We build vacuum grippers for pick-and-place robots and supply one large packaging manufacturer, whose terms with us are renewed every year.
We need a family of multi-bellows vacuum suction cups with their port fittings, as standard wearing parts for all its lines.

1. Nominal lip sizes are 6, 9, 10, 14, 15, 16, 25 and 30 mm. We take 20,000 sets a year: one cup of each size, one M5 port fitting, one M6 port fitting and one hose connection.
2. At -60 kPa, lifted straight up from a smooth level face, the sizes carry 30, 75, 100, 150, 150, 250, 500 and 1,000 g in that order, with twice the load as holding force. Vacuum can reach -80 kPa.
3. The 30 mm size takes up 15 mm of height difference with its full load, and meets faces tilted by 15 degrees in any direction.
4. Mounted, the 30 mm size reaches at most 60 mm from port face to lip and weighs at most 20 g.
5. Ports are M5 x 0.8 for the 9, 14, 16 and 30 mm sizes and M6 x 1 for the 25 mm. They have flat seats and mouths that are only deburred; fittings are tightened to 1.5 N m. The hose is soft tube, 8 mm outside and 5.5 mm inside, on an M6 port.
6. The 6, 10 and 15 mm sizes push onto existing holders: a 3.5 mm nose with a 4.2 mm barb, its back 4 mm below the holder's shoulder, tapering off within 3 mm.
7. Lines run up to two picks a second. Cups on ports must not pull off, yet a worn one is changed with its fitting left in the port.
8. Use is indoors. Some goods carry a light film of mineral oil. Those for the 25 mm size are dry and white, and must show no black marks.
9. The maker is a rubber moulder with a small turning shop. It fills walls down to 0.8 mm in oil-resistant compounds and 0.5 mm in its freest-flowing one. Assembly is by hand.

The designer's answer:

**What the lip has to hold**

The 30 mm size sets the loads. Its lip is 31.2 mm across and stands on a 0.8 mm land, so vacuum acts inside 29.6 mm: 688 mm² x 0.06 N/mm² = 41 N. A real lip leaks and peels at its edge before that, so I count half, about 21 N. One kilogram weighs 9.8 N, which leaves a factor of 2.1. On the 6 mm size the same land weighs more: a lip of just 6 mm would hold 0.46 N by this rule, short of the 0.59 N that is twice 30 g. Its lip is therefore 6.7 mm, which gives 20.4 mm² x 0.06 = 1.22 N, half of it 0.61 N. The 9 and 10 mm lips are 9.6 and 10.8 mm for the same reason. The factor must also cover acceleration.

**Folds or a spring plunger**

A flat cup on a spring plunger could take up the height. A 6 mm steel rod 45 mm long weighs 10 g, and a 10 mm guide tube 25 mm long adds another 10 g. That is the whole mass limit before any cup. Aluminium would cure the mass, but the plunger would still need a ball joint for tilt and a sliding air seal. Rubber folds are guide, hinge, return spring and air duct in one piece.

**How many folds**

The 30 mm cup has three crests at a pitch of 10.4 mm and is 46 mm high. With the hexagon and sealing washer above it, the reach is 46 + 5 + 0.8 = 51.8 mm. A fourth fold would make it 62.2 mm, past the limit. I estimate 19 mm of stroke with 1 kg; two folds would give about two thirds of that, 13 mm, and miss the 15 mm asked.

Vacuum closes the folds. Over their mean diameter of about 24 mm it pulls 452 mm² x 0.06 = 27 N. The load takes 10 N, and the rubber, at an estimated 0.6 N/mm, takes 9 N at 15 mm. Tilt is shared by three waists at about 5 degrees each, which closes a crest's rim by 15 x tan 5° = 1.3 mm. The gap between rims is 9.1 mm.

**Walls that fold but do not cave in**

Thin walls flex easily, but a loaded cup hangs with its folds pulled open, and vacuum then tries to crush the waists. The 30 mm cup has 1.3 mm flanks, and each waist thickens inward to between 2.6 and 3 mm, as a hoop. The 25 mm cup has hoops too.

Oil calls for nitrile, so every cup but the 25 mm one is nitrile of 60 Shore A. The 25 mm cup is translucent silicone, which has no carbon black to rub off on white goods. The 10, 9 and 6 mm cups are the hard choice. Silicone would fill flanks of 0.5 mm, nitrile only 0.8 mm, and bending stiffness goes with the cube of thickness: (0.8/0.5)³ = 4. Folds this small hardly close in nitrile. But silicone swells in mineral oil, and only the 30 mm size has a stroke to meet, so these three are nitrile with 0.8 mm flanks. They give up stroke.

**Holding rubber on metal**

Bonding the cup to its fitting would hold best, but every worn cup would take the fitting with it. Instead the neck stretches over a flange and closes on a stem. The M5 stem is 4.4 mm and the neck's bore is moulded at 4 mm; this squeeze is the seal. The flange is 6.6 mm, with a nose that starts at 3 mm and so enters the bore.

A neck that can stretch on can also stretch off, so a lock ring surrounds it. On the stem, the 30 mm cup's 9.4 mm collar swells to 9.6 mm and has 57 mm² of rubber in section. Between the 6.6 mm flange and the ring's 10.4 mm bore there is only 51 mm², so the rubber can pass only if it is drawn out lengthwise. The ring's 9.6 mm rib snaps under three lugs on the collar.

For a cup change the ring must go somewhere. Both rings pass the M5 hexagon, which is 8 mm over its corners, and are held around it by hand. The M6 hexagon is too wide, so that stem has 4.4 mm bare above the neck, where the 4 mm ring hangs. Its flange is 9.3 mm, so that the ring's rib passes over it.

One M5 fitting serves four cup sizes. The large ring suits the 25 and 30 mm necks, the small ring the 9, 14 and 16 mm ones. A set has two large rings: with only one, its 25 and 30 mm cups could not run together without one of them being free to pull off. The 6, 10 and 15 mm cups have plain necks with a 3 mm bore and a step 4 mm down, behind which the holder's barb catches.

**The thin place in the M5 fitting**

Tightened to 1.5 N m, the thread pulls with about 1.5 / (0.2 x 0.005) = 1,500 N. The undercut that keeps the washer is 4 mm across with a 2 mm air bore, which leaves 9.4 mm²: 160 MPa. About half the torque also twists it, with 750 N mm / 11.8 mm³ = 64 MPa of shear. Together that is √(160² + 3 x 64²) = 195 MPa, against a typical yield of about 310 MPa for half-hard C360, so the bar must be ordered in that temper. A 3 mm bore would leave 5.5 mm² and 273 MPa before any twist, close to the yield of free-cutting brass. The bore stays at 2 mm.

**Moulding and turning**

At 250 working days, 20,000 a year is 80 cups a day of each size, which allows stripping by hand. Each cup is transfer moulded in one piece between two side blocks over a loose solid core. The core leaves through the lip, so every waist must stretch over the crest above it. In the 30 mm cup that is 24.7 mm through 11.3 mm, or 118%. The 14 mm cup is worst at 165%, against 400% elongation for the compound; hot rubber stretches less, so the core is left to cool first. Corners inside the pockets are rounded, as the waists slide over them.

The fittings and rings are brass C360, turned in two set-ups, tumbled and nickel plated. Fittings start as hexagon bar, so the spanner flats need no milling.

**Bought parts and air**

Only the sealing washers are bought: nitrile on a steel core, one for M5 and two for M6. The core carries the thread's force, and a thin rubber lip keeps the washer in the undercut. There are no cables. Air runs through the folds and the fitting into the port; the hose connection has one ridge for the soft tube.

**Assembly and change**

The washer goes over the thread first. The neck is wetted with soapy water, with a post inside the cup to bear its roof, and the M5 fitting is pushed in. The ring then goes over thread and hexagon and is pressed down until it snaps. On the M6 fitting the ring goes on before the cup.

**Check against the brief**

- Sizes and set: met, eight cups and three fittings.
- Payload: to be tested, also at -80 kPa. The half-suction rule gives at least 2.03 times the load, on the 10 mm size.
- Height difference: about 19 mm estimated against 15 mm, to be tested.
- Tilt: the open folds have room for 15 degrees, closed ones do not; sealing at that angle is to be tested.
- Reach: met, 51.8 mm.
- Mass: met by estimate, 13 g.
- Ports, hose and holders: sizes met, and the undercuts bear 1.5 N m in half-hard brass; grip on the holders' barbs and on the hose is to be tested.
- Two picks a second: spring-back and wear life to be tested.
- Retention and change: the ring locks the neck, and the fitting can stay in its port. The neck's hold and the hand forces are to be tested. The M6 flange is blunt and has to be buttoned in at a slant.
- Oil: met, as every cup but the 25 mm one is nitrile, and that one's goods are dry.
- Black marks: met, as the 25 mm cup contains no black.
- Wall limits: met in the folds and lands, with 0.8 mm or more in the nitrile ones and 0.5 mm or more in the silicone ones, but narrowly missed in four nitrile lips. Just above their lands the 14, 15, 16 and 30 mm lips thin to between 0.73 mm, on the 16 mm size, and 0.79 mm. Before release the upright edge of these lips must grow from 0.4 to 0.5 mm, which brings the thinnest to 0.8 mm. A 0.25 mm land would seal more finely on the 25 mm cup but is half of what silicone fills, so that land is 0.5 mm, and its filling is to be tested; half the suction inside 23 mm is still 12 N, against 4.9 N for 500 g.

Three trade-offs remain. The folds guide poorly sideways, so fast cross moves need a lighter load or more cups. Whether two picks a second call for such moves is still open: the buyer must be asked for the acceleration, and the side load worked out from it before release. The nitrile lips end in a land of 0.8 to 1 mm, blunter than I would like on rough goods. 
The 6, 9 and 10 mm cups have stiff folds, so they take up little height.

design.py (build123d, millimetres) builds the pieces and their assembly, and ends with product, the parts list, where each made piece names the folder of its shop programs. Its other words: bodies: what moves as one, the first standing still; joins: how the copies of a body hold; joints: a tree, each at 0 in the pose drawn; springs: their two ends; order: each copy with the way it comes from, and how far; show: about six seconds of the product at work; beside: lies by the product; flexes: a piece that bends as the hinge; part_of: the larger machine; yearly: how many are made in a year; spec: the ratings, loads, sizes and flows of such a product; turn: leaves its place by turning; tools: tool points with their payload.

FILE: design.py
"""Multi-bellows vacuum suction cups: the assembled 30 mm unit, seven smaller cups and their loose fittings."""
import math
from typing import NamedTuple

from build123d import *


# ---------------------------------------------------------------- fittings


class Thread(NamedTuple):
    d: float
    pitch: float
    relief: float  # diameter of the undercut that keeps the gasket
    gasket: float  # the gasket's outside diameter, thickness and edge radius
    gasket_t: float
    gasket_r: float
    gasket_bore: float  # of its steel core, which clears the thread
    gasket_lip: float  # bore of the thin rubber lip that keeps it in the undercut


class Adapter(NamedTuple):
    """From the cup's end up: flange, stem, hexagon, undercut, thread."""
    thread: Thread
    bore: float
    flange: float
    flange_h: float
    tip: float  # a cone under the flange enters the neck with this end, and opens it
    nose_h: float
    stem: float
    stem_h: float
    flats: float
    corners: float  # the hexagon's corners are turned to this diameter
    hex_foot: float  # diameter at which the hexagon's lower bevel starts
    hex_h: float
    relief_h: float
    thread_h: float  # with the undercut

    @property
    def hex_z(self):
        return self.flange_h + self.stem_h

    @property
    def seat_z(self):
        return self.hex_z + self.hex_h

    @property
    def length(self):
        return self.seat_z + self.thread_h


class Ring(NamedTuple):
    d: float
    h: float
    bevel: float
    bore: float
    rib: float  # bore and height of the inner step that catches under the cup's lugs
    rib_h: float

    @property
    def bore_z(self):
        """The rib flares to the bore at 45 degrees, so that fingers can lift the ring over the lugs."""
        return self.rib_h + (self.bore - self.rib) / 2


# ISO 261 M5 x 0.8 and M6 x 1 - 6g, for vacuum ports with a flat seat and a mouth that is only deburred, to 0.2 over the thread
M5 = Thread(d=5, pitch=0.8, relief=4, gasket=6.8, gasket_t=0.8, gasket_r=0.1, gasket_bore=5.1, gasket_lip=4.4)  # lip
M6 = Thread(d=6, pitch=1, relief=4.7, gasket=10.6, gasket_t=1.2, gasket_r=0.3, gasket_bore=6.7, gasket_lip=5.3)  # lip
GASKET_LIP_T = 0.3

# Tightened to 1.5 N m, the M5 undercut bears 0.58 of yield and its gasket's core 115 MPa.
# The M5 and barb threads are short port studs, 0.8 and 0.6 d, with under 50 MPa of shear.
ADAPTER_M5 = Adapter(M5, flats=7, corners=8, hex_foot=6.8, hex_h=5, relief_h=1.2, thread_h=5,  # both lock rings slide over this hexagon
                     bore=2, flange=6.6, flange_h=4.3, tip=3, nose_h=3.5, stem=4.4, stem_h=5.5)
ADAPTER_M6 = Adapter(M6, flats=12, corners=13.5, hex_foot=13, hex_h=7, relief_h=1.5, thread_h=8, bore=3, stem=6.2, stem_h=10.4,
                     flange=9.3,
                     flange_h=2.4, tip=4.4, nose_h=1.5)
THREAD_ALLOWANCE = 0.08  # under the basic pitch diameter, and half of it on the crests: 6g once plated
THREAD_FLANK = 30  # degrees
HEX_BEVEL = 30  # degrees, at both ends of a hexagon
HEX_FACE_INSET = 0.1  # the round end face lies this far inside the flats
FLANGE_R = 0.5  # on both edges of a flange, over which the neck slides
MOUTH = 0.25  # chamfer at both ends of an air bore

# Hose barb M6, for soft tube 8 x 5.5; heights from the threaded end
BARB_BORE = 3
BARB_RELIEF_Z, BARB_SEAT_Z, BARB_HEX_TOP = 3.5, 6, 10
BARB_FLATS, BARB_CORNERS = 11, 12.4
BARB_STOP, BARB_STOP_Z = 7.4, 12  # the collar that the tube stops on
BARB_SHANK, BARB_SHANK_Z = 5.7, 13.5
BARB_RIDGE, BARB_RIDGE_Z, BARB_RIDGE_H = 7.1, 18, 0.7
BARB_BACK_R, BARB_CROWN_R = 0.6, 1.5  # the ridge is rounded toward its back and toward its cone
BARB_BACK = 0.5  # height of the ridge's steep back
BARB_TIP, BARB_TIP_Z = 5.3, 21
BARB_TIP_R = 0.5
BARB_LENGTH = 22.2

RING_LARGE = Ring(d=13.6, h=4, bevel=0.8, bore=10.4, rib=9.6, rib_h=1.5)  # rib
RING_SMALL = RING_LARGE._replace(d=12, h=3, bevel=0.6, bore=9.3, rib=8.5)
RING_LEAD_IN, RING_LEAD_IN_H = 0.4, 1.1  # a cone that rides over the lugs
RING_EDGE = 0.15

# ---------------------------------------------------------------- cups

NITRILE_WALL, SILICONE_WALL = 0.8, 0.5  # the thinnest that each compound fills
NITRILE_LAND = 0.8  # nitrile fills no finer lip


class Neck(NamedTuple):
    d: float
    bore: float  # as moulded: about a tenth under the stem, which it seals on
    grip: float  # length of that bore
    pocket: float  # room under it for the flange or barb that holds the cup
    floor: float = 0  # depth of a conical floor in that room, where the neck's top has no hexagon to bear on or a thin waist lies under it
    mouth: float = 0.55  # lead-in chamfer
    top_r: float = 0.5
    collar: float = 0  # the lock ring's seat; a plain neck has none
    collar_h: float = 0
    lugs: float = 0  # diameter over the collar's lugs
    taper: float = 0  # by which the collar thins from its lugs to its top

    @property
    def top_d(self):
        return self.collar - self.taper if self.collar else self.d


class Cup(NamedTuple):
    """Outside diameters, and heights above the lip."""
    lip: float
    throat: float  # the waist next to the lip
    throat_z: float
    waist: float
    root_r: float  # radius in a waist
    crests: int
    crest: float
    crest_z: float  # of the lowest crest
    pitch: float
    crown_r: float  # radius on a crest
    neck: Neck
    neck_z: float
    height: float
    wall: float
    roof_z: float  # where the bellows' inside ends
    land: float  # the lip tapers to its edge, and stands on a land of this width
    fold_r: float = 0.25  # radius inside a crest
    hoop_r: float = 0  # a tight radius inside each waist, which thickens it into a hoop
    band: float = 0  # straight land on a crest
    bead: float = 0  # how far a crest's rim stands out of its flanks
    tuck: tuple = ()  # diameter and height of a last waist right under the neck


FLANGE_PLAY = 0.2
POCKET_M5, POCKET_M6 = ADAPTER_M5.flange + FLANGE_PLAY, ADAPTER_M6.flange + FLANGE_PLAY
BORE_M5, BORE_M6 = 4, 5.6
# On its stem each collar swells to fill its ring's rib, and its lugs catch by 0.4 a side: the neck can no longer spread over the flange.
# To change a cup the ring is lifted off the collar: onto the M5 hexagon, or onto the 4.4 mm of bare M6 stem, where it hangs before the cup goes on.
NECK_30 = Neck(12, BORE_M5, ADAPTER_M5.stem_h, POCKET_M5, collar=9.4, collar_h=RING_LARGE.h, lugs=10.2)
NECK_25 = Neck(11.6, BORE_M6, 6, POCKET_M6, floor=2.2, mouth=0.4,  # its pocket holds the M6 flange both ways
               collar=9.2, collar_h=RING_LARGE.h, lugs=10.1, taper=0.5)
NECK_16 = Neck(10.6, BORE_M5, ADAPTER_M5.stem_h, POCKET_M5, collar=8.3, collar_h=4.3, lugs=9.1)  # for an M5 adapter and the small ring
NECK_SMALL = NECK_16._replace(d=10)
NECK_PLAIN = Neck(d=6, bore=3, grip=4, pocket=4.1, mouth=0.7, top_r=0.3)  # for a holder's 3.5 mm nose, whose 4.2 mm barb catches in the pocket
NECK_6 = NECK_PLAIN._replace(floor=3)  # the bore narrows again under the barb, and thickens the waist below the neck

CUP_30 = Cup(lip=31.2, throat=19.8, throat_z=5.3, waist=17.4, root_r=1.6, crests=3, crest=30, crest_z=10.1, pitch=10.4,
             crown_r=0.65, bead=0.75, neck=NECK_30, neck_z=38, height=46,
             wall=1.3, fold_r=0.5, hoop_r=0.6, land=NITRILE_LAND, roof_z=35.2)  # the hoops keep folds that the load pulls open from caving in
CUP_25 = Cup(lip=24, throat=13.8, throat_z=4.1, waist=14.2, root_r=1, crests=3, crest=24.5, crest_z=8.4, pitch=8.6,
             crown_r=0.4, band=0.8, neck=NECK_25, neck_z=30.2, height=37.6,
             wall=1.2, hoop_r=1.2, land=SILICONE_WALL, roof_z=28)
CUP_16 = Cup(lip=17, throat=9.8, throat_z=2.9, waist=9.7, root_r=1, crests=2, crest=18, crest_z=6.2, pitch=6.8,
             crown_r=0.25, band=0.6, neck=NECK_16, tuck=(9, 15.6), neck_z=17, height=24.4,
             wall=0.9, land=NITRILE_LAND, roof_z=17.2)
CUP_15 = Cup(lip=15, throat=11, throat_z=1.4, waist=11, root_r=0.2, crests=2, crest=15.8, crest_z=2.8, pitch=2.8,
             crown_r=1.05, neck=NECK_PLAIN, neck_z=9.2, height=15.5,
             wall=NITRILE_WALL, land=1, roof_z=7)  # its flatter lip needs a wider land, and its wide roof is thick, to stop on the folds
CUP_14 = Cup(lip=14, throat=6.4, throat_z=3.3, waist=5.5, root_r=0.8, crests=2, crest=14, crest_z=5.8, pitch=7.5,
             crown_r=0.45, neck=NECK_SMALL, neck_z=14.9, height=23.6,
             wall=NITRILE_WALL, land=NITRILE_LAND, fold_r=0.5, roof_z=14.5)  # blunt folds spare the narrow waist when it is stripped
# The three smallest lips are wider than their names, to hold twice the load inside a nitrile land
CUP_10 = Cup(lip=10.8, throat=7, throat_z=2, waist=7, root_r=0.2, crests=2, crest=10.8, crest_z=3.4, pitch=2.8,
             crown_r=1.05, neck=NECK_PLAIN, neck_z=9, height=15.5,
             wall=NITRILE_WALL, land=NITRILE_LAND, roof_z=8)
CUP_9 = Cup(lip=9.6, throat=5.1, throat_z=2.4, waist=5, root_r=0.4, crests=2, crest=9.6, crest_z=4.1, pitch=3.4,
            crown_r=1.05, neck=NECK_SMALL, tuck=(6, 9.2), neck_z=11.1, height=18.3,
            wall=NITRILE_WALL, land=NITRILE_LAND, roof_z=11.2)
CUP_6 = Cup(lip=6.7, throat=4, throat_z=1.6, waist=4.2, root_r=0.2, crests=2, crest=7.2, crest_z=3.1, pitch=3,
            crown_r=1.05, neck=NECK_6, tuck=(5, 7.8), neck_z=9.1, height=15.9,
            wall=NITRILE_WALL, land=NITRILE_LAND, roof_z=7.5)
LIP_EDGE = 0.4  # height of the lip's edge
POCKET_R = 0.4  # on the pocket's corners, over which the waists are stripped
BEAD_BLEND_R, BEAD_RISE = 0.8, 0.05  # the hollow between a bead and its flank, and by how much it clears the bead
SHOULDER_R = 0.5  # where the shoulder meets the neck
TUCK_R, HEEL_R = 0.4, 0.9  # in the waist under a neck, and on the neck's lower edge
STEP_R = 0.5  # on the neck's step
LUGS, LUG_ARC = 3, 56
LUG_Z = RING_LARGE.rib_h  # where a lug starts, above the neck's step
LUG_LAND, LUG_DEPTH = 0.2, 0.8
LUG_RAMP = 30  # degrees to the axis

# ---------------------------------------------------------------- where things stand: (x, y, z), turn about z

UNIT_TURN = -3
PLACES = {
    "Cup 25": ((-29.4, -0.5, 0), 90),
    "Cup 16": ((-52.9, -2.7, 0), -104),
    "Cup 15": ((-110.3, 135, 0), 0),
    "Cup 14": ((-91.7, 136.5, 0), -125),
    "Cup 10": ((-75.2, 133.5, 0), 0),
    "Cup 9": ((-62, 131, 0), -35),
    "Cup 6": ((-50, 128, 0), 0),
    "Adapter M6": ((-90.2, 10, 0), 36),
    "Small lock ring": ((-78.9, 17, 0), 0),
    "Large lock ring": ((-31, 22, 0), 0),  # the second one, for the 25 mm cup
    "Hose barb": ((-71.7, 33, 0), 26),
}
ADAPTER_Z = CUP_30.height - ADAPTER_M5.hex_z
RING_Z = CUP_30.height - NECK_30.collar_h
# The barb's gasket hangs by its lip on the thread's last flank
BARB_GASKET_Z = BARB_RELIEF_Z - (M6.gasket_lip - M6.relief) / 2 * math.tan(math.radians(THREAD_FLANK)) - (M6.gasket_t - GASKET_LIP_T) / 2

# ---------------------------------------------------------------- the 30 mm unit at work

STROKE = 22  # at -60 kPa the lip lies flat, the shoulder sinks and the folds stop on each other; 19 with the payload
SHOW_STROKE = 8
TILT = 15
VACUUM_BAR = -0.8
PIVOT_Z = CUP_30.crest_z + CUP_30.pitch / 2
PULL_OFF = 21  # N at -60 kPa: half of pressure x lip area
PAYLOAD_KG = 1  # lifted straight from a level face; the factor of 2 to PULL_OFF has to cover the acceleration too


# ---------------------------------------------------------------- sections

def heading(a, b):
    """Direction of the straight that runs tangent from bend a to bend b."""
    dr, dz = b[0] - a[0], b[1] - a[1]
    return math.atan2(dz, dr) - math.asin((b[2] - a[2]) / math.hypot(dr, dz))


def rubber_section(bends):
    """A half section of straights and tangent arcs, closed along the axis.
    A bend is (r, z, radius): its centre, and a radius that is + round a crest, - in a waist and 0 at a corner."""
    bends = [(0, bends[0][1], 0), *bends, (0, bends[-1][1], 0)]
    with BuildSketch(Plane.XZ) as half:
        with BuildLine():
            before = None
            for a, b in zip(bends, bends[1:]):
                way = heading(a, b)
                straight = Line(*[(r + radius * math.sin(way), z - radius * math.cos(way)) for r, z, radius in (a, b)])
                if a[2]:
                    TangentArc(before @ 1, straight @ 0, tangent=before % 1)
                before = straight
            Line(bends[-1][:2], bends[0][:2])
        make_face()
    return half.sketch


def turned_section(corners, rounded=()):
    """A half section through corners (diameter, z); rounded lists (corner, radius)."""
    with BuildSketch(Plane.XZ) as half:
        with BuildLine():
            Polyline([(d / 2, z) for d, z in corners], close=True)
        make_face()
        for (d, z), radius in rounded:
            fillet(half.vertices().sort_by_distance((d / 2, z, 0))[0], radius)
    return half.sketch


def waists(cup):
    """The bends between the crests, from the one next to the lip to the one under the neck."""
    between = [(cup.waist, cup.crest_z + (k - 0.5) * cup.pitch, cup.root_r) for k in range(1, cup.crests)]
    last = (*cup.tuck, TUCK_R) if cup.tuck else (cup.neck.d, cup.neck_z, SHOULDER_R)
    return [(d / 2 + radius, z, -radius) for d, z, radius in [(cup.throat, cup.throat_z, cup.root_r), *between, last]]


def crest(cup, z):
    """The bends of the crest at height z: round, with a straight band, or with a bead."""
    crown = [(cup.crest / 2 - cup.crown_r, z + side * cup.band / 2, cup.crown_r) for side in ((-1, 1) if cup.band else (0,))]
    if not cup.bead:
        return crown
    under, over = [(cup.crest / 2 - cup.bead, z + side * (cup.crown_r + BEAD_RISE + BEAD_BLEND_R), -BEAD_BLEND_R) for side in (-1, 1)]
    return [under, *crown, over]


def flank_slope(cup, z, waist):
    """The angle at which the flank runs from that waist to the crest at z."""
    r, waist_z, radius = waist
    return heading((r, z - abs(z - waist_z), radius), crest(cup, z)[0])


def fold_reach(cup, z, waist):
    """How far out the bend inside the crest at z may lie, if the flank toward that waist keeps its wall."""
    r, waist_z, radius = waist
    slope = flank_slope(cup, z, waist)
    return r + (abs(z - waist_z) * math.cos(slope) + radius - cup.wall - cup.fold_r) / math.sin(slope)


def waist_inside(cup, z, waist):
    """The bend inside a waist next to the crest at z: at one wall's distance, or where the flanks run on into a hoop."""
    r, waist_z, radius = waist
    even = cup.wall - radius
    inside = cup.hoop_r or even
    return r - (even - inside) / math.sin(flank_slope(cup, z, waist)), waist_z, -inside


def cup_outside(cup):
    """Lip, folds, shoulder, neck and collar."""
    neck, top = cup.neck, cup.height
    throat, *upper = waists(cup)
    bends = [(cup.lip / 2, 0, 0), (cup.lip / 2, LIP_EDGE, 0), throat]
    for k, waist in enumerate(upper):
        bends += [*crest(cup, cup.crest_z + k * cup.pitch), waist]
    if cup.tuck:
        bends += [(neck.d / 2 - HEEL_R, cup.neck_z, HEEL_R)]
    if neck.collar:
        step_z = top - neck.collar_h
        bends += [(neck.d / 2 - STEP_R, step_z - STEP_R, STEP_R), (neck.collar / 2, step_z, 0)]
    if neck.taper:
        bends += [(neck.collar / 2, step_z + LUG_Z + LUG_LAND, 0)]
    bends += [(neck.top_d / 2 - neck.top_r, top - neck.top_r, neck.top_r), (neck.bore / 2, top, 0)]
    return rubber_section(bends)


def cup_inside(cup):
    """The air space: from the lip's land it follows the folds at one wall's distance, then narrows to pocket and neck bore."""
    neck, top, outer = cup.neck, cup.height, waists(cup)
    bends = [(cup.lip / 2 - cup.land, 0, 0)]
    for k in range(cup.crests):
        z = cup.crest_z + k * cup.pitch
        bends += [waist_inside(cup, z, outer[k]), (min(fold_reach(cup, z, waist) for waist in outer[k:k + 2]), z, cup.fold_r)]
    if cup.tuck and not neck.floor:
        bends += [waist_inside(cup, z, outer[-1])]
    catch_z = top - neck.grip
    if neck.floor:
        bends += [(neck.bore / 2 + POCKET_R, cup.roof_z, -POCKET_R), (neck.bore / 2, catch_z - neck.floor, 0),
                  (neck.pocket / 2 - POCKET_R, catch_z - neck.floor / 4, POCKET_R)]
    else:
        heel = POCKET_R if cup.tuck and cup.tuck[0] - 2 * cup.wall < neck.pocket else -POCKET_R
        bends += [(neck.pocket / 2 - heel, cup.roof_z, heel)]
    bends += [(neck.pocket / 2 - POCKET_R, catch_z - POCKET_R, POCKET_R), (neck.bore / 2, catch_z, 0),
              (neck.bore / 2, top - neck.mouth, 0), (neck.bore / 2 + neck.mouth, top, 0)]
    return rubber_section(bends)


def lug_section(cup):
    """A 45 degree catch beneath and a ramp on top for the lock ring; its root lies within the collar's wall."""
    neck = cup.neck
    z, root = cup.height - neck.collar_h + LUG_Z + (neck.lugs - neck.collar) / 2, neck.lugs - 2 * LUG_DEPTH
    ramp_h = LUG_DEPTH / math.tan(math.radians(LUG_RAMP))
    return turned_section([(root, z - LUG_DEPTH), (neck.lugs, z), (neck.lugs, z + LUG_LAND), (root, z + LUG_LAND + ramp_h)])


def hex_corners(flats, corners, z0, z1, foot=None):
    """The turned outline of a hexagon from z0 to z1: bevel, corners, bevel."""
    face = flats - 2 * HEX_FACE_INSET
    foot = foot or face
    rise, drop = [(corners - d) / 2 * math.tan(math.radians(HEX_BEVEL)) for d in (foot, face)]
    return [(foot, z0), (corners, z0 + rise), (corners, z1 - drop), (face, z1)]


def thread_corners(thread, root_z, tip_z):
    """A thread from its undercut to its tip: it rises at its flank's angle, and ends in a 45 degree chamfer."""
    lead = math.copysign((thread.d - thread.relief) / 2, tip_z - root_z)
    flank = lead * math.tan(math.radians(THREAD_FLANK))
    return [(thread.relief, root_z), (thread.d, root_z + flank), (thread.d, tip_z - lead), (thread.relief, tip_z)]


def bore_corners(bore, length):
    """An air bore from the top down, with a chamfer at each mouth."""
    return [(bore + 2 * MOUTH, length), (bore, length - MOUTH), (bore, MOUTH), (bore + 2 * MOUTH, 0)]


# ---------------------------------------------------------------- pieces

def bellows_cup(cup, hollow=True):
    with BuildPart() as part:
        revolve(cup_outside(cup), Axis.Z)
        if cup.neck.lugs:
            lug = revolve(lug_section(cup), Axis.Z, LUG_ARC, mode=Mode.PRIVATE)
            with PolarLocations(0, LUGS, start_angle=-LUG_ARC / 2):
                add(lug)
        if hollow:
            revolve(cup_inside(cup), Axis.Z, mode=Mode.SUBTRACT)
    return part.part


def stem_adapter(a):
    nose, back = (a.flange, a.nose_h), (a.flange, a.flange_h)
    outline = [(a.tip, 0), nose, back, (a.stem, a.flange_h), (a.stem, a.hex_z), *hex_corners(a.flats, a.corners, a.hex_z, a.seat_z, a.hex_foot),
               (a.thread.relief, a.seat_z), *thread_corners(a.thread, a.seat_z + a.relief_h, a.length), *bore_corners(a.bore, a.length)]
    with BuildPart() as part:
        with BuildSketch():
            RegularPolygon(a.flats / 2, 6, major_radius=False)
        extrude(amount=a.length)
        revolve(turned_section(outline, [(nose, FLANGE_R), (back, FLANGE_R)]), Axis.Z, mode=Mode.INTERSECT)
    return part.part


def lock_ring(ring):
    with BuildPart() as part:
        with BuildSketch():
            Circle(ring.d / 2)
        extrude(amount=ring.h)
        chamfer(part.edges().filter_by(GeomType.CIRCLE), ring.bevel)
        revolve(turned_section([(0, 0), (ring.rib + 2 * RING_LEAD_IN, 0), (ring.rib, RING_LEAD_IN_H), (ring.rib, ring.rib_h), (ring.bore, ring.bore_z),
                                (ring.bore, ring.h - RING_EDGE), (ring.bore + 2 * RING_EDGE, ring.h), (0, ring.h)]), Axis.Z, mode=Mode.SUBTRACT)
    return part.part


def gasket(thread):
    with BuildPart() as part:
        with BuildSketch():
            Circle(thread.gasket / 2)
        extrude(amount=thread.gasket_t)
        fillet(part.edges().filter_by(GeomType.CIRCLE), thread.gasket_r)
        Hole(thread.gasket_bore / 2)
        with BuildSketch(Plane.XY.offset((thread.gasket_t - GASKET_LIP_T) / 2)):
            Circle(thread.gasket_bore / 2)
            Circle(thread.gasket_lip / 2, mode=Mode.SUBTRACT)
        extrude(amount=GASKET_LIP_T)
    return part.part


def make_cup_30():
    return bellows_cup(CUP_30)


def make_cup_25():
    return bellows_cup(CUP_25)


def make_cup_16():
    return bellows_cup(CUP_16)


def make_cup_15():
    return bellows_cup(CUP_15)


def make_cup_14():
    return bellows_cup(CUP_14)


def make_cup_10():
    return bellows_cup(CUP_10)


def make_cup_9():
    return bellows_cup(CUP_9)


def make_cup_6():
    return bellows_cup(CUP_6)


def make_adapter_m5():
    return stem_adapter(ADAPTER_M5)


def make_adapter_m6():
    return stem_adapter(ADAPTER_M6)


def make_large_lock_ring():
    return lock_ring(RING_LARGE)


def make_small_lock_ring():
    return lock_ring(RING_SMALL)


def make_hose_barb():
    back, crown, tip = (BARB_RIDGE, BARB_RIDGE_Z), (BARB_RIDGE, BARB_RIDGE_Z + BARB_RIDGE_H), (BARB_TIP, BARB_LENGTH)
    outline = [*reversed(thread_corners(M6, BARB_RELIEF_Z, 0)), (M6.relief, BARB_SEAT_Z),
               *hex_corners(BARB_FLATS, BARB_CORNERS, BARB_SEAT_Z, BARB_HEX_TOP),
               (BARB_STOP, BARB_HEX_TOP), (BARB_STOP, BARB_STOP_Z), (BARB_SHANK, BARB_SHANK_Z), (BARB_SHANK, BARB_RIDGE_Z - BARB_BACK),
               back, crown, (BARB_TIP, BARB_TIP_Z), tip, *bore_corners(BARB_BORE, BARB_LENGTH)]
    with BuildPart() as part:
        with BuildSketch():
            RegularPolygon(BARB_FLATS / 2, 6, major_radius=False)
        extrude(amount=BARB_LENGTH)
        revolve(turned_section(outline, [(back, BARB_BACK_R), (crown, BARB_CROWN_R), (tip, BARB_TIP_R)]), Axis.Z, mode=Mode.INTERSECT)
    return part.part


def make_gasket_m5():
    return gasket(M5)


def make_gasket_m6():
    return gasket(M6)


if __name__ == "__main__":
    at = {name: Location(spot, turn) for name, (spot, turn) in PLACES.items()}
    gasket_m6 = make_gasket_m6()
    large_ring = make_large_lock_ring()
    assembly = Compound(children=[
        Location((0, 0, 0)) * make_cup_30(),  # Cup 30-1
        Location((0, 0, ADAPTER_Z), UNIT_TURN) * make_adapter_m5(),  # Adapter M5-1
        Location((0, 0, RING_Z)) * large_ring,  # Large lock ring-1
        Location((0, 0, ADAPTER_Z + ADAPTER_M5.seat_z)) * make_gasket_m5(),  # Gasket M5-1
        at["Cup 25"] * make_cup_25(),  # Cup 25-1
        at["Cup 16"] * make_cup_16(),  # Cup 16-1
        at["Cup 15"] * make_cup_15(),  # Cup 15-1
        at["Cup 14"] * make_cup_14(),  # Cup 14-1
        at["Cup 10"] * make_cup_10(),  # Cup 10-1
        at["Cup 9"] * make_cup_9(),  # Cup 9-1
        at["Cup 6"] * make_cup_6(),  # Cup 6-1
        at["Adapter M6"] * make_adapter_m6(),  # Adapter M6-1
        at["Adapter M6"] * Location((0, 0, ADAPTER_M6.seat_z)) * gasket_m6,  # Gasket M6-1
        at["Small lock ring"] * make_small_lock_ring(),  # Small lock ring-1
        at["Large lock ring"] * large_ring,  # Large lock ring-2
        at["Hose barb"] * make_hose_barb(),  # Hose barb-1
        at["Hose barb"] * Location((0, 0, BARB_GASKET_Z)) * gasket_m6,  # Gasket M6-2
    ])

NITRILE = {"material": "rubber NBR", "finish": "black rubber"}  # 60 Shore A, 400% elongation; off the cold core a waist stretches by 165% at most
SILICONE = {"material": "silicone", "finish": "#d8dae0 translucent silicone"}  # 55 Shore A, 450% elongation against 130% at most

PLATED_BRASS = {"material": "brass C360", "finish": "nickel"}
LOOSE = [f"{name}-{2 if name == 'Large lock ring' else 1}" for name in PLACES]  # the first large ring is on the 30 mm cup

product = {
    "name": "Multi-bellows vacuum suction cups",
    "yearly": 20000,
    "part_of": "vacuum gripper of a pick-and-place robot",
    "pieces": {
        "Cup 30": {"folder": "cup_30", **NITRILE},
        "Cup 25": {"folder": "cup_25", **SILICONE},
        "Cup 16": {"folder": "cup_16", **NITRILE},
        "Cup 15": {"folder": "cup_15", **NITRILE},
        "Cup 14": {"folder": "cup_14", **NITRILE},
        "Cup 10": {"folder": "cup_10", **NITRILE},
        "Cup 9": {"folder": "cup_9", **NITRILE},
        "Cup 6": {"folder": "cup_6", **NITRILE},
        "Adapter M5": {"folder": "adapter_m5", **PLATED_BRASS},
        "Adapter M6": {"folder": "adapter_m6", **PLATED_BRASS},
        "Large lock ring": {"folder": "large_lock_ring", **PLATED_BRASS},
        "Small lock ring": {"folder": "small_lock_ring", **PLATED_BRASS},
        "Hose barb": {"folder": "hose_barb", **PLATED_BRASS},
        "Gasket M5": {"bought": "sealing washer for M5 ports, NBR on a steel core, with retaining lip", **NITRILE},
        "Gasket M6": {"bought": "sealing washer for M6 ports, NBR on a steel core, with retaining lip", **NITRILE},
    },
    "bodies": {"lip": ["Cup 30-1"], "fitting": ["Adapter M5-1", "Large lock ring-1", "Gasket M5-1"]},
    "joins": [
        ["Adapter M5-1", "Cup 30-1", "snap"],  # flange behind the neck's bore
        ["Large lock ring-1", "Cup 30-1", "snap"],  # rib under the lugs
        ["Gasket M5-1", "Adapter M5-1", "snap"],  # each gasket in the undercut behind its thread
        ["Gasket M6-1", "Adapter M6-1", "snap"],
        ["Gasket M6-2", "Hose barb-1", "snap"],
    ],
    "joints": [{"name": "bellows", "type": "turn-slide", "on": "lip", "moves": "fitting", "at": [0, 0, PIVOT_Z], "axis": [0, 0, -1], "about": [0, 1, 0],
                "range": {"slide": [0, STROKE], "turn": [-TILT, TILT]}, "flexes": "Cup 30-1"}],
    "springs": [{"copy": "Cup 30-1", "from": ["lip", [0, 0, 0]], "to": ["fitting", [0, 0, CUP_30.height]]}],
    "tools": [{"on": "Cup 30-1", "at": [0, 0, 0], "payload_kg": PAYLOAD_KG}],
    "beside": [*LOOSE, "Gasket M6-1", "Gasket M6-2"],
    "order": [
        {"put": ["Cup 30-1"]},
        {"group": "adapter M5", "steps": [{"put": ["Adapter M5-1"]}, {"put": ["Gasket M5-1"], "from": [0, 0, 1], "travel": 10}]},
        {"put": ["@adapter M5"], "from": [0, 0, 1], "travel": 15},  # the neck is wetted with soapy water, and a post inside the cup bears its roof
        {"put": ["Large lock ring-1"], "from": [0, 0, 1], "travel": 20},
        {"group": "adapter M6", "steps": [{"put": ["Adapter M6-1"]}, {"put": ["Gasket M6-1"], "from": [0, 0, 1], "travel": 12}]},
        {"put": ["@adapter M6"], "from": [0, 0, 1], "travel": 30},
        {"put": ["Hose barb-1"], "from": [0, 0, 1], "travel": 30},
        {"put": ["Gasket M6-2"], "from": [0, 0, -1], "travel": 6},
        {"put": [copy for copy in LOOSE if copy not in ("Adapter M6-1", "Hose barb-1")], "from": [0, 0, 1], "travel": 60},
    ],
    "show": [
        {"move": {"bellows.turn": TILT, "bellows.slide": 1}, "seconds": 1},  # the arm comes down askew, and the lip stays flat
        {"move": {"bellows.turn": -TILT / 2}, "seconds": 1},
        {"move": {"bellows.turn": 0}, "seconds": 0.6},
        {"move": {"bellows.slide": SHOW_STROKE}, "seconds": 1.4},  # vacuum closes the folds
        {"move": {"bellows.slide": SHOW_STROKE}, "seconds": 0.8},
        {"move": {"bellows.slide": 0}, "seconds": 1.2},  # vented, the rubber springs back
    ],
    "spec": {
        "grams": 13,
        "mates": [["Adapter M5-1", "M5"], ["Adapter M6-1", "M6"], ["Hose barb-1", "M6"]],
        "loads": [{"on": "Cup 30-1", "newtons": PULL_OFF, "way": [0, 0, -1], "at": [0, 0, 0]}],
        # No electrics: air runs from the lip through the folds and the adapter into the gripper, whose ejector and valve are its own.
        "flows": [{"of": "air", "bar": VACUUM_BAR, "in": [0, 0, 1], "out": [0, 0, ADAPTER_Z + ADAPTER_M5.length - 1], "bore": ADAPTER_M5.bore}],
    },
}
